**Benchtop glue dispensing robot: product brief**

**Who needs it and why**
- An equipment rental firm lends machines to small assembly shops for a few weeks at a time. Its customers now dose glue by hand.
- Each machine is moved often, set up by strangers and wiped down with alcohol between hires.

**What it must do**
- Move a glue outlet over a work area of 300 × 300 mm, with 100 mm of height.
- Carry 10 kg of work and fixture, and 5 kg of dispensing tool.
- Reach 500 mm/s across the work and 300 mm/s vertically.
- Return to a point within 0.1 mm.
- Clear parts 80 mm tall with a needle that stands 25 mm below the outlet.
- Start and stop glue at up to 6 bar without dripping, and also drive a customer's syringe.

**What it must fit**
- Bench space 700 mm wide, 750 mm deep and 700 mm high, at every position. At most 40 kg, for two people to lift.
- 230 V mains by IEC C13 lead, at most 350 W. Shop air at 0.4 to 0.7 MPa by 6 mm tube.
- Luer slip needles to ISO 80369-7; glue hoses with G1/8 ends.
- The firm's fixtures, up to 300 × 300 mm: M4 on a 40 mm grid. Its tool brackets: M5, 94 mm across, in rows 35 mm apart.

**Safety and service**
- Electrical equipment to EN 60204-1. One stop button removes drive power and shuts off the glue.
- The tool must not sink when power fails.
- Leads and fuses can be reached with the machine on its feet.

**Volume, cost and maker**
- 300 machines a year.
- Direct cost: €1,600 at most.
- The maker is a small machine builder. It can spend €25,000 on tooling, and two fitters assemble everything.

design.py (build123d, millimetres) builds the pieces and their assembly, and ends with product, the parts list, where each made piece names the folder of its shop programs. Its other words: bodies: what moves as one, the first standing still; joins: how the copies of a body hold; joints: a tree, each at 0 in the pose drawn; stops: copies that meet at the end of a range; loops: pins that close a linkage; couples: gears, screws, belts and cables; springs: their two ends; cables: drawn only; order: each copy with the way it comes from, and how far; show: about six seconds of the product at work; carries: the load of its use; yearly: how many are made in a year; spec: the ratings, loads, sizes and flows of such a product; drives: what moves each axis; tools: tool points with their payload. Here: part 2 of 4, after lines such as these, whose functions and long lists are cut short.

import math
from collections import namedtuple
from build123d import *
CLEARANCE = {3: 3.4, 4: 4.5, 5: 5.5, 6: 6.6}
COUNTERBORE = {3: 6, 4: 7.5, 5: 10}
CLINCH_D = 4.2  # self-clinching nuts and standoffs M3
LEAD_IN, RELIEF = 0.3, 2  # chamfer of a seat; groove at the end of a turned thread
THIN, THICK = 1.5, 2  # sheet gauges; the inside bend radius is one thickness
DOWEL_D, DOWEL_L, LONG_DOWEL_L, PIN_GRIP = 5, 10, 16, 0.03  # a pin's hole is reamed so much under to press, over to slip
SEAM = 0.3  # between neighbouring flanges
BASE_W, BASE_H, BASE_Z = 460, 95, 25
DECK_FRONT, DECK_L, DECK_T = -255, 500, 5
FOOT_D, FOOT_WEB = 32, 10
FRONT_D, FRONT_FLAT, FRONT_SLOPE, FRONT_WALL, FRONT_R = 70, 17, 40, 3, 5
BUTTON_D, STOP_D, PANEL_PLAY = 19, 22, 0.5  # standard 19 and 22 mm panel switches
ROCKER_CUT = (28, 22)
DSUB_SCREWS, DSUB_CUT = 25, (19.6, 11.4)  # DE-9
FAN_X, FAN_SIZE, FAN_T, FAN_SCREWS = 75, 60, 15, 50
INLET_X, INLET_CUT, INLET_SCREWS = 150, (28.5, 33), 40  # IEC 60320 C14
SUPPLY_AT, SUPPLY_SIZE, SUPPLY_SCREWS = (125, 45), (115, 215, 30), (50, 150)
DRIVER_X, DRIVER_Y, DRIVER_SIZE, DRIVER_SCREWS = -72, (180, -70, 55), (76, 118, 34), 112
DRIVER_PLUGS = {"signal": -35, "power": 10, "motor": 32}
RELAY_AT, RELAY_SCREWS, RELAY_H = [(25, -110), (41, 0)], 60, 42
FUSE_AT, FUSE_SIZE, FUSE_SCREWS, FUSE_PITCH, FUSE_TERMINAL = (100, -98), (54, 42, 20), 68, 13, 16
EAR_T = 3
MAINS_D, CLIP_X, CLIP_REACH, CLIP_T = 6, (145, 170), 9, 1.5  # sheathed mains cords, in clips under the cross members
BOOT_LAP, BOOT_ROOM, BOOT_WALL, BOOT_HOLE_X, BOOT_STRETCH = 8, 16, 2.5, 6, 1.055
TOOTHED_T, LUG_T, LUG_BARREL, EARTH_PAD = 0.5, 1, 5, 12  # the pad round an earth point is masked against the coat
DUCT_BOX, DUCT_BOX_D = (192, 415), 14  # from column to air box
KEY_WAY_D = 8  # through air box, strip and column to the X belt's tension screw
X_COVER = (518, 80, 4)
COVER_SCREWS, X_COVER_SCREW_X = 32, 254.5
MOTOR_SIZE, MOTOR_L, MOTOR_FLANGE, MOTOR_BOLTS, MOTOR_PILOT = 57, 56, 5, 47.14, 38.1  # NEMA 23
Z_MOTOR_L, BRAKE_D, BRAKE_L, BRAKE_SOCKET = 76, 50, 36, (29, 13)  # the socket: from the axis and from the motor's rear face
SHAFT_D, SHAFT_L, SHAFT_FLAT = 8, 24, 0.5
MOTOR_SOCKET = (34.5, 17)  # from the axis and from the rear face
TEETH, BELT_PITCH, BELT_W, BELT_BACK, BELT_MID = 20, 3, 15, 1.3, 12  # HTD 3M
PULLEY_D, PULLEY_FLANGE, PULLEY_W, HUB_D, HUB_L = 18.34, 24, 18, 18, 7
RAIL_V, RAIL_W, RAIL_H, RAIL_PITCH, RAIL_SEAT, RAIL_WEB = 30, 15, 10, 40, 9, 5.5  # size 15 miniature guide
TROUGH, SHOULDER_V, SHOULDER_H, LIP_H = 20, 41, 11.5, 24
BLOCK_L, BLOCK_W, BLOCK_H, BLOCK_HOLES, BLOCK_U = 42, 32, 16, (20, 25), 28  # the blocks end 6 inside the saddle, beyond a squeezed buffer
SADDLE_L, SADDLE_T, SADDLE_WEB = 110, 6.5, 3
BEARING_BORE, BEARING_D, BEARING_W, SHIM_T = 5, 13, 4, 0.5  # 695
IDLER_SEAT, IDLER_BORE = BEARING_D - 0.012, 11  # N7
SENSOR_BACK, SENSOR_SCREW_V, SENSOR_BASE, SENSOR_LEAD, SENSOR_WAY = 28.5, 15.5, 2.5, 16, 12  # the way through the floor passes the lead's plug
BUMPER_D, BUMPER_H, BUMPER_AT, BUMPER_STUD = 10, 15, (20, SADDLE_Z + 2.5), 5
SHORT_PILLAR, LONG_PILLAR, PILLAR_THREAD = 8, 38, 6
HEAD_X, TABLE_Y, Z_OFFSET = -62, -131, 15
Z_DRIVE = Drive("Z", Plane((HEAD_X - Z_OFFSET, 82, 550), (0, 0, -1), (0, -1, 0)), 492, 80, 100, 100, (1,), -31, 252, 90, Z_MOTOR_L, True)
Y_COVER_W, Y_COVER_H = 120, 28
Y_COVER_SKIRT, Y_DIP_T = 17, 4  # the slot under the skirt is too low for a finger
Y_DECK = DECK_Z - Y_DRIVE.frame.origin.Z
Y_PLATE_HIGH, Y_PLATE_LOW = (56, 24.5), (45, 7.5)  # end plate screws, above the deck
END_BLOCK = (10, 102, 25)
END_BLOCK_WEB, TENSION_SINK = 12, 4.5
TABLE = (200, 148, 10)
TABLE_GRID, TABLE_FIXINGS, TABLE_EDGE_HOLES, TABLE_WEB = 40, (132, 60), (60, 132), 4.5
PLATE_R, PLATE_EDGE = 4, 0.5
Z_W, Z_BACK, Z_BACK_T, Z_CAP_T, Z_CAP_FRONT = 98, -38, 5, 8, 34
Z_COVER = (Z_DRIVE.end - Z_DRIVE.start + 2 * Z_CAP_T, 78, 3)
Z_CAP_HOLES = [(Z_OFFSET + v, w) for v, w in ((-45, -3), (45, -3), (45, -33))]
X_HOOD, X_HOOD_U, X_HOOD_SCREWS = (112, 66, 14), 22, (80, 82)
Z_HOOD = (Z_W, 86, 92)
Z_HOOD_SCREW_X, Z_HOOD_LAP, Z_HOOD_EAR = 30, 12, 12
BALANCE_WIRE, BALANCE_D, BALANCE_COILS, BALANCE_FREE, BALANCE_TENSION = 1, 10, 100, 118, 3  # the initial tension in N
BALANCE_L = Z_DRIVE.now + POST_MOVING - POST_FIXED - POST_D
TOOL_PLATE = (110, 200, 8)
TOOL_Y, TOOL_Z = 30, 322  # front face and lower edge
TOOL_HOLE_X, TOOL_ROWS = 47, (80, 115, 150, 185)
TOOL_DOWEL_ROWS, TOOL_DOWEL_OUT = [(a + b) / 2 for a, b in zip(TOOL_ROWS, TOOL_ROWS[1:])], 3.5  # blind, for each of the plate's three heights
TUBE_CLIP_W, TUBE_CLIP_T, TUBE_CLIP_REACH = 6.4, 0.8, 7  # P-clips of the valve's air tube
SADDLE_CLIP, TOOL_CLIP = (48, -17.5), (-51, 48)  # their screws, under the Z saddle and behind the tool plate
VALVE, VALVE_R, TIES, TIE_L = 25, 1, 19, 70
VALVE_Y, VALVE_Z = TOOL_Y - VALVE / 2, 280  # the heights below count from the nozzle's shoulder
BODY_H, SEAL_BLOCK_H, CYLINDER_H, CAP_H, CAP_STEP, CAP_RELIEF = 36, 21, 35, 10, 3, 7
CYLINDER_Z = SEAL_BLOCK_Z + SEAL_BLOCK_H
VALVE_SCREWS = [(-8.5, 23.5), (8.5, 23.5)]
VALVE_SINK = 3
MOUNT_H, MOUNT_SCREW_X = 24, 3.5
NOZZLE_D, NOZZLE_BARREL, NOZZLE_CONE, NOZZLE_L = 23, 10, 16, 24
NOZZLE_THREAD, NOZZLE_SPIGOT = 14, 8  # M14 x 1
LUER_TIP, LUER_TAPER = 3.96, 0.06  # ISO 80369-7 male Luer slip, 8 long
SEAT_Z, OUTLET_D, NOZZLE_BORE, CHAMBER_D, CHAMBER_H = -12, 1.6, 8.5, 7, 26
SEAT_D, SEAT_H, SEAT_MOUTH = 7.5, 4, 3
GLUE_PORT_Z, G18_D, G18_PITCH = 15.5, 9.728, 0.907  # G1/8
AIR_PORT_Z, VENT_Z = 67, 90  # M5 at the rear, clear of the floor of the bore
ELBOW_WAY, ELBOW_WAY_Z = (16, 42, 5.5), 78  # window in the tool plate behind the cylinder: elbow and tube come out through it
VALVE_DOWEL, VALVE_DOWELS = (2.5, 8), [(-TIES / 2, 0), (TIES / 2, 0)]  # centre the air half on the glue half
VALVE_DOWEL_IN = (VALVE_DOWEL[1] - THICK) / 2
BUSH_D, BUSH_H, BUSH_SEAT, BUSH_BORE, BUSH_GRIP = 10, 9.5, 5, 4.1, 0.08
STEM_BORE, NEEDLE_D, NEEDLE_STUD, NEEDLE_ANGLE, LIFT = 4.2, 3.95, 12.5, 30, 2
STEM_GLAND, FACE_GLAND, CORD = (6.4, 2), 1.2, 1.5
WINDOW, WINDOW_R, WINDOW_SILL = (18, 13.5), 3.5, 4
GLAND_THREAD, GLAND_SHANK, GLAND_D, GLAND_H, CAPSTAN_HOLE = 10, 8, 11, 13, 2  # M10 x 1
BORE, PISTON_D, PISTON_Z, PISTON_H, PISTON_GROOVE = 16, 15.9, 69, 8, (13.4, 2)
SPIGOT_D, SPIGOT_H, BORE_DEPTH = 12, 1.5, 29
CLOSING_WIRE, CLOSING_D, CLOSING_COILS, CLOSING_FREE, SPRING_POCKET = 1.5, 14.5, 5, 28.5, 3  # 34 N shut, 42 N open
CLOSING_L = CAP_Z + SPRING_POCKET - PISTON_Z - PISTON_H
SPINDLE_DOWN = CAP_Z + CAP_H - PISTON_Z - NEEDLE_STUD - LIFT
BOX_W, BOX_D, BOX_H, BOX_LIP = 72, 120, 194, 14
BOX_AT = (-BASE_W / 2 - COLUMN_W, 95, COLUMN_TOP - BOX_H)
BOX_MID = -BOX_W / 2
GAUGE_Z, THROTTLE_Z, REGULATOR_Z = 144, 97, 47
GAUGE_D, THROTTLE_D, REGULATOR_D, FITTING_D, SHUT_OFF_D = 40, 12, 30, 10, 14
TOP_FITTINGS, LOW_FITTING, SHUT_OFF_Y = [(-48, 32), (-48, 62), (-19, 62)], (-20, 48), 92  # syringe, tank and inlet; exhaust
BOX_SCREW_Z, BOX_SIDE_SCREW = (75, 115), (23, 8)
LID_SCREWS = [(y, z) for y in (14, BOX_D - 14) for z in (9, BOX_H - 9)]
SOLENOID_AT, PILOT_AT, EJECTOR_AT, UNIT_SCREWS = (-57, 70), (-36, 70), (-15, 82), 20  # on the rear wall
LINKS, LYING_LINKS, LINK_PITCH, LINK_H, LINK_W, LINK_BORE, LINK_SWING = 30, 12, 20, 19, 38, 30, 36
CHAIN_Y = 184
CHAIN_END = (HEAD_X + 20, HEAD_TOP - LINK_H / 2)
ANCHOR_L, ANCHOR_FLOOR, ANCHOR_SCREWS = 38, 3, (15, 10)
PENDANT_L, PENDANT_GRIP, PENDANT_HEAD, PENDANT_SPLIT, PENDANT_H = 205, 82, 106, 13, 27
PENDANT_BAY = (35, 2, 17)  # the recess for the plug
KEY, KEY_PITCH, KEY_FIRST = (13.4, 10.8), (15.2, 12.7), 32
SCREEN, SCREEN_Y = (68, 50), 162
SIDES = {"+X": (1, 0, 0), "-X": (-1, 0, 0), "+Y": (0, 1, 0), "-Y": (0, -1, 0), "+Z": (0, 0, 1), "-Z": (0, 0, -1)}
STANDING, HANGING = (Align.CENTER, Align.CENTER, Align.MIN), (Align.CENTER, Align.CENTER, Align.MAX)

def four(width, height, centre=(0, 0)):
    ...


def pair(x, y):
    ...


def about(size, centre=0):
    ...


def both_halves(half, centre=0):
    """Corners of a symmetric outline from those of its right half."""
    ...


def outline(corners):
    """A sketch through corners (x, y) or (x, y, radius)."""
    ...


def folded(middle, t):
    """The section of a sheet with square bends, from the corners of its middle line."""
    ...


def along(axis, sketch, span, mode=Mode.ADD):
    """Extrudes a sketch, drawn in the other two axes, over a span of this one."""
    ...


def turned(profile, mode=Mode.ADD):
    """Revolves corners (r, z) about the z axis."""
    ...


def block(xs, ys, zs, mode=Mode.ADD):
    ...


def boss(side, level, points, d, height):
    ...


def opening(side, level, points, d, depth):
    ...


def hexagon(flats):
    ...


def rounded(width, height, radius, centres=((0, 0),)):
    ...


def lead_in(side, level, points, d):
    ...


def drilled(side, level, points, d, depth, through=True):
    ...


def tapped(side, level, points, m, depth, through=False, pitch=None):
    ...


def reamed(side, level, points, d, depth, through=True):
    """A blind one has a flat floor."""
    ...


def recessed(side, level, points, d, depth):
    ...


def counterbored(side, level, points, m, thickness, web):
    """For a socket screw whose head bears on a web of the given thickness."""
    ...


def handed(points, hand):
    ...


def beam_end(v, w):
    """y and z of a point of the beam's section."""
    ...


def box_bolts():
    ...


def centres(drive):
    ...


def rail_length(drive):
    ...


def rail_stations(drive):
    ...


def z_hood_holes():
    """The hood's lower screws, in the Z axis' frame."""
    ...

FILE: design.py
def coil(d, wire, length):
    with BuildPart() as spring:
        turned([(d / 2 - wire, 0), (d / 2, 0), (d / 2, length), (d / 2 - wire, length)])
    return spring.part


def make_balance_spring():
    """Pulls 5 to 19 N and takes the slide's own weight off the motor; without power the motor's brake holds slide and load."""
    return coil(BALANCE_D, BALANCE_WIRE, BALANCE_L)


# ================================================================ covers, caps and hoods
def y_cover_section():
    edge, top = Y_COVER_W / 2, Y_COVER_H
    low = top - Y_COVER_SKIRT
    return outline(both_halves([(edge, top, 1), (edge, low, 0.5), (edge - 2.5, low, 0.5), (edge - 2.5, top - 6.5, 0.5), (edge - 7, top - 6.5, 1), (edge - 7, top - 2, 0.5)]))


def make_y_cover():
    with BuildPart() as cover:
        along("X", y_cover_section(), about(DECK_L))
        tapped("-X", -DECK_L / 2, pair(*Y_PLATE_HIGH), 3, 7.5)
        tapped("+X", DECK_L / 2, pair(*Y_PLATE_HIGH), 3, 7.5)
    return cover.part


def make_y_end_block():
    length, _, height = END_BLOCK
    with BuildPart() as end:
        Box(*END_BLOCK, align=STANDING)
        counterbored("+Z", height, [(0, -RAIL_V), (0, RAIL_V)], 4, height, END_BLOCK_WEB)
        counterbored("+X", length / 2, [(0, BELT_MID - Y_DECK)], 4, length, length - TENSION_SINK)
        tapped("+X", length / 2, pair(*Y_PLATE_LOW) + [(BUMPER_AT[0], BUMPER_AT[1] - Y_DECK)], 4, length, True)
    return end.part


def make_y_end_plate():
    with BuildPart() as plate:
        along("X", rounded(Y_COVER_W, Y_COVER_H - SEAM, 1, [(0, (Y_COVER_H + SEAM) / 2)]), (0, THICK))
        opening("+X", THICK, pair(*Y_PLATE_HIGH), CLEARANCE[3], THICK)
        opening("+X", THICK, pair(*Y_PLATE_LOW), CLEARANCE[4], THICK)
    return plate.part


def cover_section(size):
    _, width, t = size
    return outline(both_halves([(width / 2, 0), (width / 2, t, 2)]))


def flat_cover(size, screws):
    with BuildPart() as cover:
        along("X", cover_section(size), about(size[0]))
        drilled("+Z", size[2], four(screws, COVER_SCREWS), CLEARANCE[3], size[2])
    return cover.part


def make_x_cover():
    return flat_cover(X_COVER, 2 * X_COVER_SCREW_X)


def make_z_cover():
    return flat_cover(Z_COVER, Z_COVER[0] - Z_CAP_T)


def z_cap_corners():
    return both_halves([(Z_W / 2, Z_BACK, 1), (Z_W / 2, LIP_H, 2), (Z_COVER[1] / 2, Z_CAP_FRONT, 1)], Z_OFFSET)


def z_cap(side):
    """x = 0 lies on the end of the Z housing; side is the way that the cap's outer face looks."""
    outer = SIDES[side][0] * Z_CAP_T
    with BuildPart() as cap:
        along("X", outline(z_cap_corners()), (0, outer))
        counterbored(side, outer, Z_CAP_HOLES, 3, Z_CAP_T, Z_CAP_T - TENSION_SINK)
        tapped("+Z", Z_CAP_FRONT, [(outer / 2, v) for v in about(COVER_SCREWS, Z_OFFSET)], 3, 8)
        tapped(side, outer, [BUMPER_AT], 4, Z_CAP_T, True)
        if outer < 0:
            tapped(side, outer, [(v, Z_BACK + Z_HOOD_LAP / 2) for _, v in z_hood_holes()], 3, Z_CAP_T, True)
        else:
            counterbored(side, outer, [(0, BELT_MID)], 4, Z_CAP_T, Z_CAP_T - TENSION_SINK)
    return cap.part


def make_z_top_cap():
    return z_cap("-X")


def make_z_bottom_cap():
    return z_cap("+X")


def make_x_motor_hood():
    (length, width, height), t = X_HOOD, THIN
    end, side, top, ear = (length - t) / 2, (width - t) / 2, height - t / 2, X_HOOD_SCREWS[1] / 2 + 5
    with BuildPart() as hood:
        along("X", folded([(-ear, t / 2), (-side, t / 2), (-side, top), (side, top), (side, t / 2), (ear, t / 2)], t), about(length - 5 * t))
        along("Y", folded([(-end, SEAM), (-end, top), (end, top), (end, SEAM)], t), about(width - 5 * t))
        opening("+Z", t, four(*X_HOOD_SCREWS), CLEARANCE[3], t)
    return hood.part


def chain_end_screws():
    return [(CHAIN_END[0] - ANCHOR_SCREWS[0], y) for y in about(2 * ANCHOR_SCREWS[1], CHAIN_Y)]


def make_z_motor_hood():
    """Also the drag chain's bracket. Origin: the top cap's rear upper edge."""
    (width, depth, height), t = Z_HOOD, THIN
    side, back, low = (width - t) / 2, depth - t / 2, t - height
    rear_face = Z_DRIVE.frame.origin.Y - Z_BACK
    with BuildPart() as hood:
        along("X", folded([(-Z_HOOD_LAP, t / 2), (back, t / 2), (back, low + t / 2), (t / 2, low + t / 2), (t / 2, low - Z_HOOD_EAR)], t), about(width - 5 * t))
        along("Z", folded([(-side, SEAM), (-side, back), (side, back), (side, SEAM)], t), (low + 2.5 * t, -1.5 * t))
        for x in (-side, side):
            block(about(t, x), (SEAM, depth - 3 * t), (low, t))
        for z in (t / 2, low + t / 2):
            block(about(width - 2 * (t + SEAM)), (3 * t, depth - 3 * t), about(t, z))
        gate = (CHAIN_Y - LINK_W / 2 - 2 - rear_face, depth)  # the chain comes in at the right
        block((side - 2 * t, width), gate, (-32, 0), Mode.SUBTRACT)
        block((side - t / 2, width), gate, (0, t), Mode.SUBTRACT)
        top_holes = pair(Z_HOOD_SCREW_X, -Z_HOOD_LAP / 2) + [(x - HEAD_X, y - rear_face) for x, y in chain_end_screws()]
        opening("+Z", t, top_holes, CLEARANCE[3], t)
        opening("+Y", t, pair(Z_HOOD_SCREW_X, low - Z_HOOD_EAR + 5), CLEARANCE[3], t)
    return hood.part


# ================================================================ table and tool plate
def make_table():
    width, depth, t = TABLE
    with BuildPart() as table:
        extrude(rounded(width, depth, PLATE_R), t)
        chamfer(table.edges().filter_by(Plane.XY), PLATE_EDGE)
        tapped("+Z", t, [((i - 2) * TABLE_GRID, (j - 1.5) * TABLE_GRID) for j in range(4) for i in range(5)], 4, t, True)
        tapped("+Z", t, four(*TABLE_EDGE_HOLES), 5, t, True)
        counterbored("+Z", t, four(*TABLE_FIXINGS), 5, t, TABLE_WEB)
        lead_in("+Z", t, four(*TABLE_FIXINGS), COUNTERBORE[5])
        reamed("-Z", 0, pair(TABLE_FIXINGS[0] / 2, 0), DOWEL_D + PIN_GRIP, DOWEL_L / 2 + 0.5, False)
    return table.part


def elbow_way_middle():
    return 0, VALVE_Z + ELBOW_WAY_Z - TOOL_Z


def make_tool_plate():
    """Origin: the middle of its lower front edge."""
    width, height, t = TOOL_PLATE
    with BuildPart() as plate:
        along("Y", rounded(width, height, PLATE_R, [(0, height / 2)]), (0, t))
        chamfer(plate.edges().group_by(Axis.Y)[0], PLATE_EDGE)
        fixings = [p for row in TOOL_ROWS for p in pair(TOOL_HOLE_X, row)]
        counterbored("-Y", 0, fixings, 5, t, SADDLE_WEB)
        lead_in("-Y", 0, fixings, COUNTERBORE[5])
        along("Y", rounded(*ELBOW_WAY, [elbow_way_middle()]), (0, t), Mode.SUBTRACT)
        reamed("+Y", t, [p for row in TOOL_DOWEL_ROWS for p in pair(TOOL_HOLE_X, row)], DOWEL_D + PIN_GRIP, TOOL_DOWEL_OUT + 0.5, False)
        tapped("+Y", t, [TOOL_CLIP], 3, 5)
        tapped("-Z", 0, pair(MOUNT_SCREW_X, t / 2), 3, 7)
    return plate.part


# ================================================================ needle valve
def make_valve_mount():
    t = TOOL_PLATE[2]
    with BuildPart() as mount:
        block(about(VALVE - 1), (0, t), (-MOUNT_H, 0))
        tapped("-Y", 0, [(x, VALVE_Z + z - TOOL_Z) for x, z in VALVE_SCREWS], 3, t, True)
        drilled("-Z", -MOUNT_H, pair(MOUNT_SCREW_X, t / 2), CLEARANCE[3], MOUNT_H)
    return mount.part


def make_fluid_body():
    centre = [(0, 0)]
    with BuildPart() as body:
        extrude(rounded(VALVE, VALVE, VALVE_R), BODY_H)
        tapped("-Z", 0, centre, NOZZLE_THREAD, NOZZLE_SPIGOT + 1.5, pitch=1)
        drilled("-Z", 0, centre, CHAMBER_D, CHAMBER_H, False)
        recessed("-Z", 0, centre, 18.2, FACE_GLAND)
        drilled("+Z", BODY_H, centre, STEM_BORE, BODY_H - CHAMBER_H)
        recessed("+Z", BODY_H, centre, *STEM_GLAND)
        tapped("+Z", BODY_H, four(TIES, TIES), 3, 6)
        reamed("+Z", BODY_H, VALVE_DOWELS, VALVE_DOWEL[0] - 0.02, VALVE_DOWEL_IN, False)
        counterbored("-Y", -VALVE / 2, VALVE_SCREWS, 3, VALVE, VALVE - VALVE_SINK)
        tapped("+X", VALVE / 2, [(0, GLUE_PORT_Z)], G18_D, 7, pitch=G18_PITCH)
    return body.part


def nozzle_skin():
    """From the shoulder down to the tip."""
    root = LUER_TIP + LUER_TAPER * (NOZZLE_L - NOZZLE_CONE)
    return [(NOZZLE_D / 2, 0), (NOZZLE_D / 2, -NOZZLE_BARREL), (root / 2 + 1.5, -NOZZLE_CONE), (root / 2, -NOZZLE_CONE), (LUER_TIP / 2, -NOZZLE_L)]


def nozzle_bore():
    """From the threaded end down: the seats of guide bush and valve seat, bored in one pass."""
    top, bush, bore, pocket = NOZZLE_SPIGOT, BUSH_D / 2, NOZZLE_BORE / 2, SEAT_D / 2
    return [(bush + LEAD_IN, top), (bush, top - LEAD_IN), (bush, top - BUSH_SEAT), (bore, top - BUSH_SEAT),
            (bore, SEAT_Z + SEAT_H + 1.5), (pocket, SEAT_Z + SEAT_H), (pocket, SEAT_Z)]


def make_nozzle():
    r, top = NOZZLE_THREAD / 2, NOZZLE_SPIGOT
    with BuildPart() as nozzle:
        turned([*nozzle_skin(), (OUTLET_D / 2, -NOZZLE_L), (OUTLET_D / 2, SEAT_Z), *nozzle_bore()[::-1],
                (r - 0.7, top), (r, top - 0.7), (r, RELIEF), (r - 0.8, RELIEF), (r - 0.8, 0)])
    return nozzle.part


def make_valve_seat():
    """A soft seat, pressed into the nozzle. Its cone has the needle's angle and bears the closing spring on 5 mm2, at 7 MPa."""
    r, throat = (SEAT_D + BUSH_GRIP) / 2, SEAT_H - (SEAT_MOUTH - OUTLET_D) / 2 / math.tan(math.radians(NEEDLE_ANGLE))
    with BuildPart() as seat:
        turned([(OUTLET_D / 2, 0), (r, 0), (r, SEAT_H), (SEAT_MOUTH / 2, SEAT_H), (OUTLET_D / 2, throat)])
    return seat.part


def make_guide_bush():
    """Pressed into the nozzle and shut in by the fluid body's cone; the glue passes through its six holes."""
    r, bore = (BUSH_D + BUSH_GRIP) / 2, BUSH_BORE / 2
    with BuildPart() as bush:
        turned([(bore, 0), (r - LEAD_IN, 0), (r, LEAD_IN), (r, BUSH_H), (bore, BUSH_H)])
        drilled("+Z", BUSH_H, [(3.5 * math.cos(k * math.pi / 3), 3.5 * math.sin(k * math.pi / 3)) for k in range(6)], 1.4, BUSH_H)
    return bush.part


def needle_point():
    """Tip and root of the cone (r, z), which rests in the valve seat."""
    seat, slope = SEAT_Z + SEAT_H - PISTON_Z, math.tan(math.radians(NEEDLE_ANGLE))
    return [(r, seat + (r - SEAT_MOUTH / 2) / slope) for r in (0.3, NEEDLE_D / 2)]


def make_needle():
    """Origin: the shoulder under the piston."""
    with BuildPart() as needle:
        tip, root = needle_point()
        turned([(0, tip[1]), tip, root, (NEEDLE_D / 2, 0), (1.15, 0), (1.15, RELIEF), (1.5, RELIEF), (1.5, NEEDLE_STUD - 0.4), (1.1, NEEDLE_STUD), (0, NEEDLE_STUD)])
    return needle.part


def make_piston():
    r, root, (low, high) = PISTON_D / 2, PISTON_GROOVE[0] / 2, about(PISTON_GROOVE[1], PISTON_H / 2)
    with BuildPart() as piston:
        turned([(1.5, 0), (r - LEAD_IN, 0), (r, LEAD_IN), (r, low), (root, low), (root, high), (r, high), (r, PISTON_H), (1.5, PISTON_H)])
    return piston.part


def make_flange_plate():
    with BuildPart() as plate:
        extrude(rounded(VALVE, VALVE, VALVE_R), THICK)
        opening("+Z", THICK, [(0, 0)], GLAND_THREAD + 0.5, THICK)
        opening("+Z", THICK, four(TIES, TIES), CLEARANCE[3], THICK)
        opening("+Z", THICK, VALVE_DOWELS, VALVE_DOWEL[0] + 0.3, THICK)
    return plate.part


def capstan_places():
    return [Rot(0, 0, 60 * k) * Pos(0, -GLAND_D / 2, (GLAND_SHANK + GLAND_H) / 2) * Rot(90, 0, 0) for k in range(6)]


def make_gland_nut():
    """Holds the glue side's stem seal in; it is turned with a pin through the window."""
    r, bore, relief = GLAND_THREAD / 2, STEM_BORE / 2, GLAND_SHANK - RELIEF
    with BuildPart() as nut:
        turned([(bore, 0), (r - 0.7, 0), (r, 0.7), (r, relief), (r - 0.8, relief), (r - 0.8, GLAND_SHANK), (GLAND_D / 2, GLAND_SHANK), (GLAND_D / 2, GLAND_H), (bore, GLAND_H)])
        with Locations(*capstan_places()):
            Cylinder(CAPSTAN_HOLE / 2, CAPSTAN_HOLE, align=HANGING, mode=Mode.SUBTRACT)
    return nut.part


def make_seal_block():
    """Its spigot centres the cylinder and holds the air side's stem seal in. What gets past either stem seal runs out at the window."""
    top = SEAL_BLOCK_H + SPIGOT_H
    with BuildPart() as seal:
        extrude(rounded(VALVE, VALVE, VALVE_R), SEAL_BLOCK_H)
        boss("+Z", SEAL_BLOCK_H, [(0, 0)], SPIGOT_D - 0.06, SPIGOT_H)
        chamfer(seal.edges().group_by(Axis.Z)[-1], LEAD_IN)
        drilled("+Z", top, [(0, 0)], STEM_BORE, top)
        tapped("-Z", 0, [(0, 0)], GLAND_THREAD, WINDOW_SILL + 2, pitch=1)
        reamed("-Z", 0, VALVE_DOWELS, VALVE_DOWEL[0] + 0.02, VALVE_DOWEL_IN + 0.3, False)
        drilled("+Z", SEAL_BLOCK_H, four(TIES, TIES), CLEARANCE[3], SEAL_BLOCK_H)
        along("Y", rounded(*WINDOW, WINDOW_R, [(0, WINDOW_SILL + WINDOW[1] / 2)]), about(VALVE), Mode.SUBTRACT)
    return seal.part


def make_air_cylinder():
    wall = (VALVE - BORE) / 2
    with BuildPart() as cylinder:
        extrude(rounded(VALVE, VALVE, VALVE_R), CYLINDER_H)
        reamed("+Z", CYLINDER_H, [(0, 0)], BORE, BORE_DEPTH, False)
        drilled("-Z", 0, [(0, 0)], STEM_BORE, CYLINDER_H - BORE_DEPTH)
        recessed("-Z", 0, [(0, 0)], SPIGOT_D, SPIGOT_H + 0.1)
        recessed("-Z", 0, [(0, 0)], STEM_GLAND[0], SPIGOT_H + STEM_GLAND[1])
        for side, level in (("+Z", CYLINDER_H), ("-Z", 0)):
            drilled(side, level, four(TIES, TIES), CLEARANCE[3], CYLINDER_H / 2)
        tapped("+Y", VALVE / 2, [(0, AIR_PORT_Z - CYLINDER_Z)], 5, wall + 0.5, True)
        drilled("-X", -VALVE / 2, [(0, VENT_Z - CYLINDER_Z)], 2, wall + 0.5)
    return cylinder.part


def make_valve_cap():
    with BuildPart() as cap:
        extrude(rounded(VALVE, VALVE, VALVE_R), CAP_H)
        along("Z", rounded(2 * CAP_RELIEF, 2 * CAP_RELIEF, 3.5, four(VALVE, VALVE)), (CAP_H - CAP_STEP, CAP_H), Mode.SUBTRACT)
        drilled("+Z", CAP_H - CAP_STEP, four(TIES, TIES), CLEARANCE[3], CAP_H - CAP_STEP)
        tapped("+Z", CAP_H, [(0, 0)], 8, CAP_H, True, 0.75)
        recessed("-Z", 0, [(0, 0)], CLOSING_D + 1, SPRING_POCKET)
    return cap.part


def make_closing_spring():
    return coil(CLOSING_D, CLOSING_WIRE, CLOSING_L)


# ================================================================ air box
def on_box(points):
    return [(y - BOX_AT[1], z - BOX_AT[2]) for y, z in points]


def make_air_box():
    """A tray that is open to the left, with a lip for the lid on its top and bottom."""
    t = THIN
    wall, lip, top, back = -t / 2, -BOX_W + 1.5 * t, BOX_H - t / 2, BOX_D - t / 2
    with BuildPart() as box:
        along("Z", folded([(-BOX_W, t / 2), (wall, t / 2), (wall, back), (-BOX_W, back)], t), (2.5 * t, BOX_H - 2.5 * t))
        along("Y", folded([(lip, BOX_LIP), (lip, t / 2), (wall, t / 2), (wall, top), (lip, top), (lip, BOX_H - BOX_LIP)], t), (2.5 * t, BOX_D - 2.5 * t))
        for y in (t / 2, back):
            block((-BOX_W, -3 * t), about(t, y), (0, BOX_H))
        for z in (t / 2, top):
            block((-BOX_W + 4 * t, -3 * t), (t + SEAM, BOX_D - t - SEAM), about(t, z))
        for z, d in ((GAUGE_Z, GAUGE_D), (THROTTLE_Z, THROTTLE_D), (REGULATOR_Z, REGULATOR_D)):
            opening("-Y", 0, [(BOX_MID, z)], d + 0.4, t)
        opening("+Z", BOX_H, TOP_FITTINGS, FITTING_D + 0.3, t)
        opening("+Z", BOX_H, [(BOX_MID, SHUT_OFF_Y)], SHUT_OFF_D + 0.4, t)
        opening("-Z", 0, [LOW_FITTING], FITTING_D + 0.3, t)
        opening("+X", 0, on_box(box_bolts()), CLEARANCE[4], t)
        opening("+X", 0, on_box([DUCT_BOX]), DUCT_BOX_D, t)
        opening("+X", 0, on_box([beam_end(0, BELT_MID)]), KEY_WAY_D, t)
        opening("+X", 0, [BOX_SIDE_SCREW], CLEARANCE[3], t)
        opening("+Y", BOX_D, unit_screws(), CLEARANCE[3], t)
        drilled("-X", -BOX_W + t, LID_SCREWS, CLINCH_D, t)
    return box.part


def unit_screws():
    return [(x, z) for x, middle_z in (SOLENOID_AT, PILOT_AT, EJECTOR_AT) for z in about(UNIT_SCREWS, middle_z)]


def make_air_box_lid():
    with BuildPart() as lid:
        along("X", rounded(BOX_D - 2 * (THIN + SEAM), BOX_H, 1, [(BOX_D / 2, BOX_H / 2)]), (0, THIN))
        opening("-X", 0, LID_SCREWS, CLEARANCE[3], THIN)
    return lid.part


# ================================================================ bought: fasteners, bearings, seals
SOCKET_HEAD = {3: (5.5, 2.5), 4: (7, 3), 5: (8.5, 4), 6: (10, 5)}  # ISO 4762: head, key
BUTTON_HEAD = {3: (5.7, 1.65, 2), 4: (7.6, 2.2, 2.5)}  # ISO 7380: head, height, key
PAN_HEAD = {3: (5.6, 2.4), 4: (8, 3.1)}  # ISO 7045: head, height
CENTRE = [(0, 0)]


def shank(m, length):
    return [(0, -length), (0.38 * m, -length), (m / 2, 0.12 * m - length), (m / 2, 0)]


def make_socket_screw(m, length):
    head, key = SOCKET_HEAD[m]
    with BuildPart() as screw:
        turned([*shank(m, length), (head / 2, 0), (head / 2, 0.9 * m), (0.45 * head, m), (0, m)])
        along("Z", hexagon(key), (0.45 * m, m), Mode.SUBTRACT)
    return screw.part


def make_button_screw(m, length):
    head, height, key = BUTTON_HEAD[m]
    with BuildPart() as screw:
        turned([*shank(m, length), (head / 2, 0), (head / 2, 0.2 * height), (0.33 * head, height, m / 3), (0, height)])
        along("Z", hexagon(key), (0.35 * height, height), Mode.SUBTRACT)
    return screw.part


def make_pan_screw(m, length):
    head, height = PAN_HEAD[m]
    with BuildPart() as screw:
        turned([*shank(m, length), (head / 2, 0), (head / 2, height, height / 2), (0, height)])
        for a, b in ((m, m / 4), (m / 4, m)):
            block(about(a), about(b), (0.4 * height, height), Mode.SUBTRACT)
    return screw.part


def make_set_screw(m, length):
    with BuildPart() as screw:
        turned([*shank(m, length), (0, 0)])
        along("Z", hexagon(m / 2), (-m / 2, 0), Mode.SUBTRACT)
    return screw.part


def make_nut(m, flats, height):
    with BuildPart() as nut:
        extrude(hexagon(flats), height)
        opening("+Z", height, CENTRE, m, height)
    return nut.part


def make_lock_nut():
    with BuildPart() as nut:
        extrude(hexagon(5.5), 2.4)
        turned([(0, 2.4), (2.6, 2.4), (2.2, 4), (0, 4)])
        opening("+Z", 4, CENTRE, 3, 4)
    return nut.part


def make_clinch_nut():
    with BuildPart() as nut:
        turned([(1.5, -0.9), (CLINCH_D / 2, -0.9), (CLINCH_D / 2, 0), (3.15, 0), (3.15, 1.5), (1.5, 1.5)])
    return nut.part


def make_ring(bore, d, height):
    with BuildPart() as ring:
        turned([(bore / 2, 0), (d / 2, 0), (d / 2, height), (bore / 2, height)])
    return ring.part


def make_dowel(d, length):
    with BuildPart() as dowel:
        Cylinder(d / 2, length, align=STANDING)
        chamfer(dowel.edges().filter_by(GeomType.CIRCLE), 0.4)
    return dowel.part


def make_o_ring(bore):
    with BuildPart() as ring:
        Torus((bore + CORD) / 2, CORD / 2)
    return ring.part


def flutes(radius, count, d, span):
    with BuildSketch() as sketch, PolarLocations(radius, count, 180 / count):
        Circle(d / 2)
    along("Z", sketch.sketch, span, Mode.SUBTRACT)


def make_foot():
    height = BASE_Z - THICK
    with BuildPart() as foot:
        turned([(6, 0), (FOOT_D / 2 - 3, 0, 2), (FOOT_D / 2, height), (2.75, height), (2.75, height - FOOT_WEB), (6, height - FOOT_WEB)])
    return foot.part


def make_grommet(hole, wall):
    r = hole / 2
    with BuildPart() as grommet:
        turned([(r - 1.5, 1), (r + 1.5, 1), (r + 1.5, 0), (r, 0), (r, -wall), (r + 0.6, -wall), (r - 0.5, -wall - 1.5), (r - 1.5, -wall - 1.5)])
    return grommet.part


def make_bumper():
    with BuildPart() as bumper:
        turned([*shank(4, BUMPER_STUD), (BUMPER_D / 2, 0), (BUMPER_D / 2, BUMPER_H, 1), (0, BUMPER_H)])
    return bumper.part


def make_pillar(length):
    with BuildPart() as pillar:
        extrude(hexagon(7), length)
        turned([*shank(4, BUMPER_STUD), (0, 0)])
        opening("+Z", length, CENTRE, 4, PILLAR_THREAD)
    return pillar.part


# ================================================================ bought: drive parts
def make_motor_stator(drive):
    length, (reach, from_rear) = drive.motor_l, MOTOR_SOCKET
    with BuildPart() as stator:
        along("Z", rounded(MOTOR_SIZE, MOTOR_SIZE, 5), (-length, 0))
        along("Z", rounded(20, 20, 5, four(MOTOR_SIZE, MOTOR_SIZE)), (-length, -MOTOR_FLANGE), Mode.SUBTRACT)
        boss("+Z", 0, CENTRE, MOTOR_PILOT, 1.6)
        opening("+Z", 0, four(MOTOR_BOLTS, MOTOR_BOLTS), 4.6, MOTOR_FLANGE)
        opening("+Z", -9.9, CENTRE, 30.4, length - 21.8)
        opening("+Z", 1.6, CENTRE, SHAFT_D + 0.05, length - 1)
        block((MOTOR_SIZE / 2, reach), about(16), about(8, from_rear - length))  # keyed six-pin socket
        if drive.brake:  # set by its springs, lifted by 24 V
            boss("-Z", -length, CENTRE, BRAKE_D, BRAKE_L)
            block((0, 10), (-BRAKE_SOCKET[0] - 3, 0), about(8, -length - BRAKE_SOCKET[1]))  # keyed two-pin socket
    return stator.part


def make_motor_rotor(drive):
    r, tail, core = SHAFT_D / 2, 4 - drive.motor_l, 12 - drive.motor_l
    with BuildPart() as rotor:
        turned([(0, tail), (r, tail), (r, core), (15, core), (15, -10), (r, -10), (r, SHAFT_L - 0.5), (r - 0.5, SHAFT_L), (0, SHAFT_L)])
        block((r - SHAFT_FLAT, r), about(SHAFT_D), (2.5, SHAFT_L), Mode.SUBTRACT)
    return rotor.part


def make_pulley():
    r, flange, bore = PULLEY_D / 2, PULLEY_FLANGE / 2, SHAFT_D / 2 + 0.01
    with BuildPart() as pulley:
        turned([(bore, -HUB_L), (HUB_D / 2, -HUB_L), (HUB_D / 2, 0), (flange, 0), (flange, 1), (r, 1), (r, PULLEY_W - 1), (flange, PULLEY_W - 1), (flange, PULLEY_W), (bore, PULLEY_W)])
        flutes(r - 0.3, TEETH, 1.9, (1, PULLEY_W - 1))
        for side in ("+X", "+Y"):
            opening(side, HUB_D / 2, [(0, -HUB_L / 2)], 4, 6)
    return pulley.part


def make_idler():
    r, flange, seat, w = PULLEY_D / 2, PULLEY_FLANGE / 2, IDLER_SEAT / 2, PULLEY_W
    with BuildPart() as idler:
        turned([(seat + LEAD_IN, 0), (flange, 0), (flange, 1), (r, 1), (r, w - 1), (flange, w - 1), (flange, w), (seat + LEAD_IN, w), (seat, w - LEAD_IN),
                (seat, w - BEARING_W), (IDLER_BORE / 2, w - BEARING_W), (IDLER_BORE / 2, BEARING_W), (seat, BEARING_W), (seat, LEAD_IN)])
        flutes(r - 0.3, TEETH, 1.9, (1, w - 1))
    return idler.part


def make_belt(drive):
    """The corded back of an open HTD 3M belt, cut from the roll; its two ends butt in the middle of the belt holder."""
    with BuildPart() as belt:
        with BuildSketch(), Locations((centres(drive) / 2, 0)):
            SlotCenterToCenter(centres(drive), PULLEY_D + 2 * BELT_BACK)
            SlotCenterToCenter(centres(drive), PULLEY_D, mode=Mode.SUBTRACT)
        extrude(amount=BELT_W / 2, both=True)
    return belt.part


def rail_section(play):
    edge = RAIL_W / 2 + play
    return outline(both_halves([(edge, 0), (edge, 5.6), (edge - 1.4, 7), (edge, 8.4), (edge, RAIL_H + play)]))


def make_rail(drive):
    holes = [(u, 0) for u in rail_stations(drive)]
    with BuildPart() as rail:
        along("X", rail_section(0), about(rail_length(drive)))
        opening("+Z", RAIL_H, holes, 3.5, RAIL_H)
        opening("+Z", RAIL_H, holes, 6, RAIL_H - RAIL_WEB)
    return rail.part


def make_guide_block():
    with BuildPart() as carriage:
        block(about(27), about(BLOCK_W), (4, BLOCK_H))
        block(about(BLOCK_L), about(BLOCK_W - 1), (4, BLOCK_H - 0.5))  # ball returns and wipers
        along("X", rail_section(0.03), about(BLOCK_L), Mode.SUBTRACT)
        opening("+Z", BLOCK_H, four(*BLOCK_HOLES), 3, 4)
    return carriage.part

def make_home_sensor():
    with BuildPart() as sensor:
        extrude(rounded(6.5, 2 * SENSOR_SCREW_V + 6.5, 3), SENSOR_BASE)
        block((0, SENSOR_LEAD + 4), about(9), (0, SENSOR_BASE + 1))
        block(about(6), about(13.4), (0, 15))
        block(about(6), about(6), (6, 15), Mode.SUBTRACT)
        opening("+Z", SENSOR_BASE, [(0, -SENSOR_SCREW_V), (0, SENSOR_SCREW_V)], CLEARANCE[3], SENSOR_BASE)
    return sensor.part


# ================================================================ bought: drag chain
def cheek_spans(half):
    """The inner or outer half of both side plates, or all of them."""
    inner, outer = LINK_BORE / 2, LINK_W / 2
    split = (inner + outer) / 2
    a, b = {"inner": (inner, split + 0.1), "outer": (split - 0.1, outer), "all": (inner, outer), "skin": (outer - 0.5, outer)}[half]
    return [(a, b), (-b, -a)]


def knuckle(x, way, half):
    """Clears half of the side plates round the pin at x, for the neighbour that lies that way, and forms the pin or its eye."""
    r = LINK_H / 2
    swing = outline([(x, 0), (x - way * 7.2, 0), (x - way * 7.2, r), (x, r)])
    with BuildSketch() as room:
        with Locations((x, 0)):
            Circle(r + 0.3)
        add(swing)
    with BuildSketch() as pin, Locations((x, 0)):
        Circle(2 if half == "outer" else 2.1)
    with BuildSketch() as panel, Locations((x, 0)):  # sunk in the outer plate, round the eye's boss
        Circle(6.8)
        Rectangle(9.5, 10, align=(Align.MAX, Align.CENTER))
        Circle(4.2, mode=Mode.SUBTRACT)
    for span in cheek_spans(half):
        along("Y", room.sketch, span, Mode.SUBTRACT)
    for span in cheek_spans("outer"):
        along("Y", pin.sketch, span, Mode.ADD if half == "outer" else Mode.SUBTRACT)
    for span in cheek_spans("skin") * (half == "inner"):
        along("Y", panel.sketch, span, Mode.SUBTRACT)
    for span in cheek_spans("outer") * (half == "inner"):
        block(about(1.6, x - 6), span, about(5), Mode.SUBTRACT)  # slot for the blade that opens the link


def make_chain_link():
    r = LINK_H / 2
    with BuildSketch() as plate, Locations((LINK_PITCH / 2, 0)):
        SlotCenterToCenter(LINK_PITCH, LINK_H)
    with BuildPart() as link:
        for span in cheek_spans("all"):
            along("Y", plate.sketch, span)
        knuckle(0, -1, "outer")
        knuckle(LINK_PITCH, 1, "inner")
        for span in ((-r, 2 - r), (r - 2, r)):
            block((2, 13), about(LINK_BORE), span)
    return link.part


def chain_anchor(half, hole):
    """Origin on its pin, the foot toward -x."""
    r = LINK_H / 2
    slope = outline([(0, -r), (0, r), (-4, r), (-28, 1), (-ANCHOR_L, 1 - r), (-ANCHOR_L, -r)])
    with BuildSketch() as plate:
        Circle(r)
        add(slope)
    with BuildPart() as anchor:
        for span in cheek_spans("all"):
            along("Y", plate.sketch, span)
        knuckle(0, 1, half)
        block(about(10, -ANCHOR_SCREWS[0]), about(LINK_BORE), (-r, ANCHOR_FLOOR - r))
        for k in range(5):  # the comb that the leads are tied to
            block((5 - ANCHOR_SCREWS[0], -3), about(2.5, 5.5 * (k - 2)), (1.5 - r, ANCHOR_FLOOR - r))
        opening("-Z", -r, anchor_holes(), hole, ANCHOR_FLOOR)
    return anchor.part


def anchor_holes():
    return [(-ANCHOR_SCREWS[0], y) for y in about(2 * ANCHOR_SCREWS[1])]


def make_chain_foot():
    return chain_anchor("inner", CLEARANCE[3])


def make_chain_head():
    return chain_anchor("outer", 3)


# ================================================================ bought: electrics; panel parts have z = 0 on the panel's face
BUTTON_L, STOP_L, ROCKER_L, SOCKET_L, INLET_L = 34, 40, 24, 14, 50
SUPPLY_TERMINALS = {"L": 40, "N": 30, "PE": 20, "0V earth": 10, "0V drives": 0, "0V logic": -10, "24V drives": -20, "24V logic": -30}
RELAY_TERMINALS = {"in": (8, 14), "out": (-8, 14), "control": (0, -16)}  # control: coil and break contact
TERMINAL_H = 17
ROCKER_BODY, INLET_BODY, EARTH_D = (*ROCKER_CUT, 1.6), (INLET_CUT[0] - 0.6, INLET_CUT[1] - 0.6, 2), 2.8


def make_button_body():
    r = BUTTON_D / 2
    with BuildPart() as body:
        turned([(0, -BUTTON_L), (8, -BUTTON_L), (8, -14), (r, -14), (r, 0), (11, 0), (11, 0.7), (9.5, 2), (9, 2), (9, 1.6), (8, 1.6), (8, -5), (0, -5)])
    return body.part


def make_button_cap():
    with BuildPart() as cap:
        turned([(0, -3), (7.9, -3), (7.9, 1.5), (7.3, 2.1), (0, 2.1)])
    return cap.part


def make_stop_body():
    r = STOP_D / 2
    with BuildPart() as body:
        turned([(0, -STOP_L), (9.5, -STOP_L), (9.5, -14), (r, -14), (r, 0), (12.5, 0), (12.5, 7, 1), (8, 7), (8, -4), (0, -4)])
    return body.part


def make_stop_mushroom():
    with BuildPart() as mushroom:
        turned([(0, 0), (7.9, 0), (7.9, 11.5), (15, 11.5, 1), (15, 18.5, 2), (6, 21, 20), (0, 21)])
    return mushroom.part


def make_rocker_frame():
    width, height = ROCKER_CUT
    with BuildPart() as frame:
        along("Z", rounded(*ROCKER_BODY), (-ROCKER_L, 0))
        extrude(rounded(width + 3, height + 3, 1), 2)
        block(about(22), about(17), (-4, 2), Mode.SUBTRACT)
        for way in (-1, 1):  # spring barbs behind the panel
            barb = [(width / 2, -FRONT_WALL), (width / 2 + 0.5, -FRONT_WALL), (width / 2, -FRONT_WALL - 5)]
            along("Y", outline(handed(barb, way)), about(8))
    return frame.part


def make_rocker():
    with BuildPart() as rocker:
        along("Y", outline([(-10, -1), (10, -1), (10, 6), (0, 3.4), (-10, 2.6)]), about(16.9))
    return rocker.part


def dsub_shell(inset=0):
    return outline(both_halves([(7.6 - inset, -4.2 + inset, 2), (9 - inset, 4.2 - inset, 2)]))


def make_dsub_socket():
    """DE-9 with pins, for the female plug of the pendant's lead."""
    with BuildPart() as socket:
        extrude(rounded(31, 12.6, 1), 1)
        along("Z", rounded(DSUB_CUT[0] - 0.6, DSUB_CUT[1] - 0.6, 2), (-SOCKET_L, 0))
        extrude(dsub_shell(-0.4), 7)
        along("Z", dsub_shell(-0.05), (1, 7), Mode.SUBTRACT)
        boss("+Z", 1, dsub_pins(), 1, 5)
        opening("+Z", 1, pair(DSUB_SCREWS / 2, 0), 3.2, 1)
    return socket.part


def make_jack_post():
    with BuildPart() as post:
        extrude(hexagon(5), 5)
        turned([*shank(3, 6), (0, 0)])
        opening("+Z", 5, CENTRE, 2.8, 4)
    return post.part


def dsub_pins():
    return [(2.77 * (k - 2), 1.42) for k in range(5)] + [(2.77 * (k - 1.5), -1.42) for k in range(4)]


def make_mains_inlet():
    with BuildPart() as inlet:
        extrude(rounded(48, 37, 4), 3)
        along("Z", rounded(*INLET_BODY), (-INLET_L, 0))
        along("Z", outline(both_halves([(12, 3, 1), (12, -8), (7, -13)])), (-14, 3), Mode.SUBTRACT)
        for x, y in ((-7, -3), (7, -3), (0, -7)):
            block(about(2, x), about(4, y), (-14, 0))
        block(about(22), (6, 14), (3, 4))  # fuse drawer
        opening("+Z", 3, pair(INLET_SCREWS / 2, 0), CLEARANCE[3], 3)
    return inlet.part


def make_fan_frame():
    with BuildPart() as frame:
        extrude(rounded(FAN_SIZE, FAN_SIZE, 4), FAN_T)
        opening("+Z", FAN_T, CENTRE, FAN_SIZE - 3, FAN_T)
        for a, b in ((FAN_SIZE - 1, 3), (3, FAN_SIZE - 1)):
            block(about(a), about(b), (FAN_T - 2, FAN_T))
        boss("-Z", FAN_T, CENTRE, 24, 2.9)
        boss("-Z", FAN_T, CENTRE, 8, FAN_T - 4)
        opening("+Z", FAN_T, four(FAN_SCREWS, FAN_SCREWS), CLEARANCE[3], FAN_T)
    return frame.part


def make_fan_wheel():
    with BuildPart() as wheel:
        boss("+Z", 2, CENTRE, 24, FAN_T - 5)
        with Locations(*[Rot(0, 0, k * 360 / 7) * Pos(19, 0, 7) * Rot(45, 0, 0) for k in range(7)]):
            Box(16.5, 11, 1)
        opening("+Z", FAN_T - 3, CENTRE, 8.1, FAN_T - 6.9)
    return wheel.part


def make_power_supply():
    width, length, height = SUPPLY_SIZE
    with BuildPart() as supply:
        Box(*SUPPLY_SIZE, align=STANDING)
        block(about(width - 4), (-length / 2, 16 - length / 2), (8, height), Mode.SUBTRACT)
        block(about(92), (2 - length / 2, 14 - length / 2), (8, TERMINAL_H))
        opening("+Z", height, [(15, 50)], 56, 1)
        opening("-Z", 0, four(*SUPPLY_SCREWS), 4, 5)
    return supply.part


def make_stepper_driver():
    width, length, height = DRIVER_SIZE
    with BuildPart() as driver:
        Box(width, length, EAR_T, align=STANDING)
        Box(width, length - 18, height, align=STANDING)
        for y, size in zip(DRIVER_PLUGS.values(), (24, 12, 22)):  # keyed screw plugs
            block((-width / 2 - 10, -width / 2), about(size, y), about(12, TERMINAL_H))
        opening("+Z", EAR_T, [(0, y) for y in about(DRIVER_SCREWS)], 3.6, EAR_T)
    return driver.part


def make_stop_relay():
    with BuildPart() as relay:
        extrude(rounded(20, RELAY_SCREWS + 9, 3), EAR_T)
        Box(33, 50, RELAY_H - 6, align=STANDING)
        for x, y in RELAY_TERMINALS.values():
            block(about(9, x), about(6, y), (0, RELAY_H))
        opening("+Z", EAR_T, [(0, y) for y in about(RELAY_SCREWS)], 3.6, EAR_T)
    return relay.part


def fuse_way(k):
    return (k - 1.5) * FUSE_PITCH


def make_fuse_block():
    """Four blade fuses; a bar joins the inputs of the first three."""
    height = FUSE_SIZE[2]
    with BuildPart() as fuses:
        extrude(rounded(FUSE_SCREWS + 9, 14, 3), EAR_T)
        Box(*FUSE_SIZE, align=STANDING)
        for k in range(4):
            block(about(5, fuse_way(k)), about(19), (height, height + 12))
        opening("+Z", EAR_T, pair(FUSE_SCREWS / 2, 0), 3.6, EAR_T)
    return fuses.part


def make_boot(body, holes):
    """In its free size; it is stretched over the back of a mains part, whose terminals lie at z = 0."""
    width, height, radius = (size / BOOT_STRETCH for size in body)
    with BuildPart() as boot:
        along("Z", rounded(width + 2 * BOOT_WALL, height + 2 * BOOT_WALL, radius + BOOT_WALL), (-BOOT_ROOM - BOOT_WALL, BOOT_LAP))
        along("Z", rounded(width, height, radius), (-BOOT_ROOM, BOOT_LAP), Mode.SUBTRACT)
        for x, d in zip(about(2 * BOOT_HOLE_X), holes):
            opening("+Z", -BOOT_ROOM, [(x, 0)], d + 0.5, BOOT_WALL)
    return boot.part


def p_clip(d, width, t, reach, hole):
    """Origin on its screw, on the face that it lies against."""
    r = d / 2 + t
    with BuildPart() as clip:
        block((-width / 2, reach), about(width), (0, 2 * t))
        boss("+Y", -width / 2, [(reach, r)], 2 * r, width)
        opening("+Y", width / 2, [(reach, r)], d, width)
        opening("-Z", 0, CENTRE, hole, 2 * t)
    return clip.part


def make_cord_clip():
    return p_clip(MAINS_D, 10, CLIP_T, CLIP_REACH, 4.3)


def make_tube_clip():
    return p_clip(PILOT_TUBE_D, TUBE_CLIP_W, TUBE_CLIP_T, TUBE_CLIP_REACH, 3.2)


def make_earth_lug():
    with BuildPart() as lug:
        extrude(rounded(9, 30, 4), LUG_T)
        for y in (-11, 11):
            block(about(4), about(8, y), (0, LUG_BARREL))
        opening("+Z", LUG_T, CENTRE, 4.3, LUG_T)
    return lug.part


# ================================================================ bought: pneumatics
TUBE_D, PILOT_TUBE_D = 4, 3.2
REGULATOR_PORTS = {"in": (5, -9), "out": (-12, -9), "gauge": (0, 10)}
GAUGE_L, THROTTLE_L, REGULATOR_L, FITTING_L, SHUT_OFF_L, TWIN_PORTS = 34, 36, 44, 20, 54, 5
SHUT_OFF_SIDE_PORTS = ([x - BOX_MID for x, _ in TOP_FITTINGS[1:]], -16, -39)  # tank outlet and inlet
SHUT_OFF_PORTS = (-3 * TWIN_PORTS, -TWIN_PORTS, TWIN_PORTS)  # to pilot valve, throttle and regulator
ELBOW_H, ELBOW_D, ELBOW_L = 10.5, 7, 15


def push_in(side, level, points, tube=TUBE_D):
    """Push-in ports, with their mouths at level."""
    boss(side, level - 8 * sum(SIDES[side]), points, 8, 8)
    opening(side, level, points, tube, 6)


def make_gauge_case():
    r = GAUGE_D / 2
    with BuildPart() as case:
        turned([(0, 8 - GAUGE_L), (r, 8 - GAUGE_L), (r, 0), (23.5, 0), (23.5, 6, 3.5), (18, 6), (18, 5), (19, 5), (19, 3.5), (18, 3.5), (18, -1), (18.5, -1), (18.5, -2),
                (0.6, -2), (0.6, 1), (0, 1)])
        push_in("-Z", -GAUGE_L, CENTRE)
    return case.part


def make_gauge_dial():
    with BuildPart() as dial:
        turned([(1, -2), (18.5, -2), (18.5, -1), (1, -1)])
        with BuildSketch(Plane.XY.offset(-1)):
            with PolarLocations(15.5, 21, -45, 270, endpoint=True):
                Rectangle(2, 0.5)
            with PolarLocations(14.5, 6, -45, 270, endpoint=True):
                Rectangle(4, 0.8)
        extrude(amount=-0.3, mode=Mode.SUBTRACT)
        boss("+Z", -1, pair(4, -10), 2.6, 0.8)
    return dial.part


def make_gauge_pointer():
    with BuildPart() as pointer:
        boss("+Z", -0.8, CENTRE, 5, 2.4)
        along("Z", outline([(-7, -1.3), (15, -0.4), (15, 0.4), (-7, 1.3)]), (0.6, 1.2))
        opening("-Z", -0.8, CENTRE, 1.25, 1.8)
    return pointer.part


def make_gauge_glass():
    with BuildPart() as glass:
        boss("+Z", 3.5, CENTRE, 38, 1.5)
    return glass.part


def make_throttle():
    with BuildPart() as throttle:
        block(about(20), about(16), (8 - THROTTLE_L, -THIN))
        boss("+Z", -THIN, CENTRE, THROTTLE_D, THIN + 4.5)
        boss("+Z", 0, CENTRE, 5, 12)
        push_in("-Z", -THROTTLE_L, pair(TWIN_PORTS, 0))
    return throttle.part


def make_throttle_knob():
    with BuildPart() as knob:
        turned([(2.55, 4.6), (8, 4.6), (7.5, 16, 1.5), (0, 16), (0, 12), (2.55, 12)])
        flutes(8.1, 16, 1.4, (6.5, 16))
    return knob.part


def make_regulator():
    with BuildPart() as regulator:
        along("Z", rounded(36, 36, 3), (8 - REGULATOR_L, -THIN))
        boss("+Z", -THIN, CENTRE, REGULATOR_D, THIN + 8)
        boss("+Z", 0, CENTRE, 16, 24)
        push_in("-Z", -REGULATOR_L, list(REGULATOR_PORTS.values()))
    return regulator.part


def make_regulator_knob():
    with BuildPart() as knob:
        turned([(8.05, 8.1), (14.5, 8.1), (13, 30, 2), (0, 30), (0, 24), (8.05, 24)])
        flutes(15, 12, 4, (13, 30))
    return knob.part


def make_shut_off_valve():
    xs, y, z = SHUT_OFF_SIDE_PORTS
    with BuildPart() as valve:
        block((-20, 22), (y + 8, 12), (8 - SHUT_OFF_L, -THIN))
        boss("+Z", -THIN, CENTRE, SHUT_OFF_D, THIN + 13)
        opening("+Z", 13, CENTRE, 4.6, 18)
        push_in("-Z", -SHUT_OFF_L, [(x, 0) for x in SHUT_OFF_PORTS])
        push_in("-Y", y, [(x, z) for x in xs])
    return valve.part


def make_shut_off_stem():
    with BuildPart() as stem:
        boss("+Z", 0, CENTRE, 4.5, 28)
    return stem.part


def make_shut_off_knob():
    with BuildPart() as knob:
        turned([(2.25, 20), (6.5, 20, 1), (7, 28, 2), (11.5, 29.5, 0.8), (11, 34, 2.5), (4, 36.5, 10), (0, 36.5), (0, 28), (2.25, 28)])
    return knob.part


def make_bulkhead_fitting():
    r = FITTING_D / 2
    with BuildPart() as fitting:
        turned([(0, -FITTING_L), (4.3, -FITTING_L), (4.3, -10), (r, -10), (r, 0), (5.5, 0), (5.5, 10, 1.5), (0, 10)])
        extrude(hexagon(12), 3)
        opening("+Z", 10, CENTRE, TUBE_D, FITTING_L + 10)
        opening("+Z", 10, CENTRE, 7.6, 4)
    return fitting.part


def make_fitting_collet():
    with BuildPart() as collet:
        turned([(3, 6), (3.8, 6), (3.8, 10.5), (6, 10.5), (6, 12.3, 0.6), (3, 12.3)])
    return collet.part


def make_solenoid_valve(tube, silenced):
    with BuildPart() as valve:
        block(about(18), (-22, 0), about(60))
        block(about(12), (-30, -22), about(14, 15))  # the coil's plug
        push_in("-Y", -28, [(0, -24)])
        push_in("+Z", 36, [(0, -15)], tube)
        if silenced:
            boss("-Z", -30, [(0, -9)], 8, 9)
        else:
            push_in("-Z", -36, [(0, -9)])
        opening("+Y", 0, [(0, z) for z in about(UNIT_SCREWS)], 3, 6)
    return valve.part


def make_vacuum_generator():
    with BuildPart() as generator:
        block(about(16), (-17, 0), about(44))
        push_in("-Y", -23, [(0, 15), (0, -15)])
        push_in("-Z", -28, [(0, -9)])
        opening("+Y", 0, [(0, z) for z in about(UNIT_SCREWS)], 3, 6)
    return generator.part


def make_tie_mount():
    with BuildPart() as mount:
        block((-4, 14), about(8), (0, 5))
        block((6, 11), about(8), (1, 3), Mode.SUBTRACT)
        opening("+Z", 5, CENTRE, 3, 5)
    return mount.part


def make_air_elbow():
    """Its push-in port swivels on the threaded stem."""
    with BuildPart() as elbow:
        boss("-Z", 0, CENTRE, 5, 4)
        extrude(hexagon(8), 4)
        boss("+Z", 0, CENTRE, ELBOW_D + 0.5, ELBOW_H + ELBOW_D / 2 + 0.2)
        boss("-Y", 0, [(0, ELBOW_H)], ELBOW_D, ELBOW_L)
        opening("-Z", -4, CENTRE, 2.5, ELBOW_H + 5.2)
        opening("-Y", -ELBOW_L, [(0, ELBOW_H)], 2, ELBOW_L)
        opening("-Y", -ELBOW_L, [(0, ELBOW_H)], PILOT_TUBE_D, 10)
    return elbow.part


def make_micrometer_sleeve():
    with BuildPart() as sleeve:
        turned([(0, -7), (4, -7), (4, 0), (6.5, 0), (6.5, 9, 0.5), (4.75, 9), (4.75, 28), (0, 28)])
        boss("-Y", 0, [(0, 5.2)], 4, 9)
        boss("-Y", -8.5, [(0, 5.2)], 9.6, 3.5)  # the lock's thumb screw
        opening("+Z", 28, CENTRE, 5, 12)
        opening("+Z", 16, CENTRE, 5.05, 23)
        for z in range(10, 14):
            block((0, 2), (-5, -4.3), about(0.2, z), Mode.SUBTRACT)
        block(about(0.2), (-5, -4.5), (9.5, 20), Mode.SUBTRACT)
    return sleeve.part


def make_micrometer_thimble():
    with BuildPart() as thimble:
        turned([(0, -SPINDLE_DOWN), (2.5, -SPINDLE_DOWN), (2.5, 31), (4.8, 31), (4.8, 13), (5.3, 13), (6.2, 18), (6.2, 26), (6.6, 26), (6.6, 40, 0.5),
                (3.2, 40), (3.2, 41.5), (4.3, 41.5), (4.3, 45, 0.8), (0, 45)])
        flutes(6.75, 30, 0.7, (26, 40))
        with Locations(*[Rot(0, 0, k * 360 / 25) * Pos(5.7, 0, 15) * Rot(0, 10, 0) for k in range(25)]):
            Box(0.4, 0.2, 3.5, mode=Mode.SUBTRACT)
    return thimble.part


# ================================================================ bought: teach pendant, origin at the middle of its foot
def pendant_outline(inset):
    grip, head = PENDANT_GRIP / 2 - inset, PENDANT_HEAD / 2 - inset
    return outline(both_halves([(grip, inset, 12 - inset), (grip - 1, 104, 50), (head, 134, 40), (head - 2, PENDANT_L - inset, 16 - inset)]))


def key_pad(grow):
    keys = [((i - 1.5) * KEY_PITCH[0], KEY_FIRST + j * KEY_PITCH[1]) for j in range(7) for i in range(4)]
    top_row = KEY_FIRST + 7 * KEY_PITCH[1] + 1.5
    small = rounded(KEY[0] + grow, KEY[1] + grow, 2, keys + pair(1.5 * KEY_PITCH[0], top_row))
    return small + rounded(20 + grow, KEY[1] + grow, 2, [(0, top_row)])


def pendant_port():
    width, depth, height = PENDANT_BAY
    block(about(width), (0, depth), about(height, PENDANT_SPLIT - 0.5), Mode.SUBTRACT)
    block(about(31), (0, 3), about(12.6, PENDANT_SPLIT + 1), Mode.SUBTRACT)


def make_pendant_front():
    with BuildPart() as shell:
        along("Z", pendant_outline(0), (PENDANT_SPLIT, PENDANT_H))
        fillet(shell.edges().group_by(Axis.Z)[-1], 6)
        along("Z", pendant_outline(3), (PENDANT_SPLIT, PENDANT_H - 3), Mode.SUBTRACT)
        along("Z", rounded(65, 107, 3, [(0, 77)]), (PENDANT_H - 0.8, PENDANT_H), Mode.SUBTRACT)
        along("Z", rounded(SCREEN[0] + 5, SCREEN[1] + 5, 2, [(0, SCREEN_Y)]), (PENDANT_H - 0.8, PENDANT_H), Mode.SUBTRACT)
        block(about(SCREEN[0]), about(SCREEN[1], SCREEN_Y), (PENDANT_SPLIT, PENDANT_H), Mode.SUBTRACT)
        along("Z", key_pad(0.4), (PENDANT_SPLIT, PENDANT_H), Mode.SUBTRACT)
        pendant_port()
    return shell.part


def make_pendant_back():
    handle = both_halves([(30, PENDANT_L - 2), (26, PENDANT_L + 17, 6)]) + both_halves([(23, PENDANT_L - 2), (20.5, PENDANT_L + 11, 3)])[::-1]
    with BuildPart() as shell:
        extrude(pendant_outline(0), PENDANT_SPLIT)
        fillet(shell.edges().group_by(Axis.Z)[0], 6)
        along("Z", outline(handle), (PENDANT_SPLIT - 7, PENDANT_SPLIT))
        along("Z", pendant_outline(5), (3, PENDANT_SPLIT), Mode.SUBTRACT)
        pendant_port()
    return shell.part


def make_pendant_keys():
    with BuildPart() as keys:
        along("Z", rounded(66, 108, 3, [(0, 77)]), (PENDANT_H - 6, PENDANT_H - 3))
        along("Z", key_pad(0), (PENDANT_H - 3, PENDANT_H + 0.2))
    return keys.part


def make_pendant_screen():
    with BuildPart() as screen:
        block(about(SCREEN[0] + 8), about(SCREEN[1] + 8, SCREEN_Y), (PENDANT_H - 8, PENDANT_H - 3))
        block(about(SCREEN[0] - 0.2), about(SCREEN[1] - 0.2, SCREEN_Y), (PENDANT_H - 3, PENDANT_H - 1.5))
    return screen.part
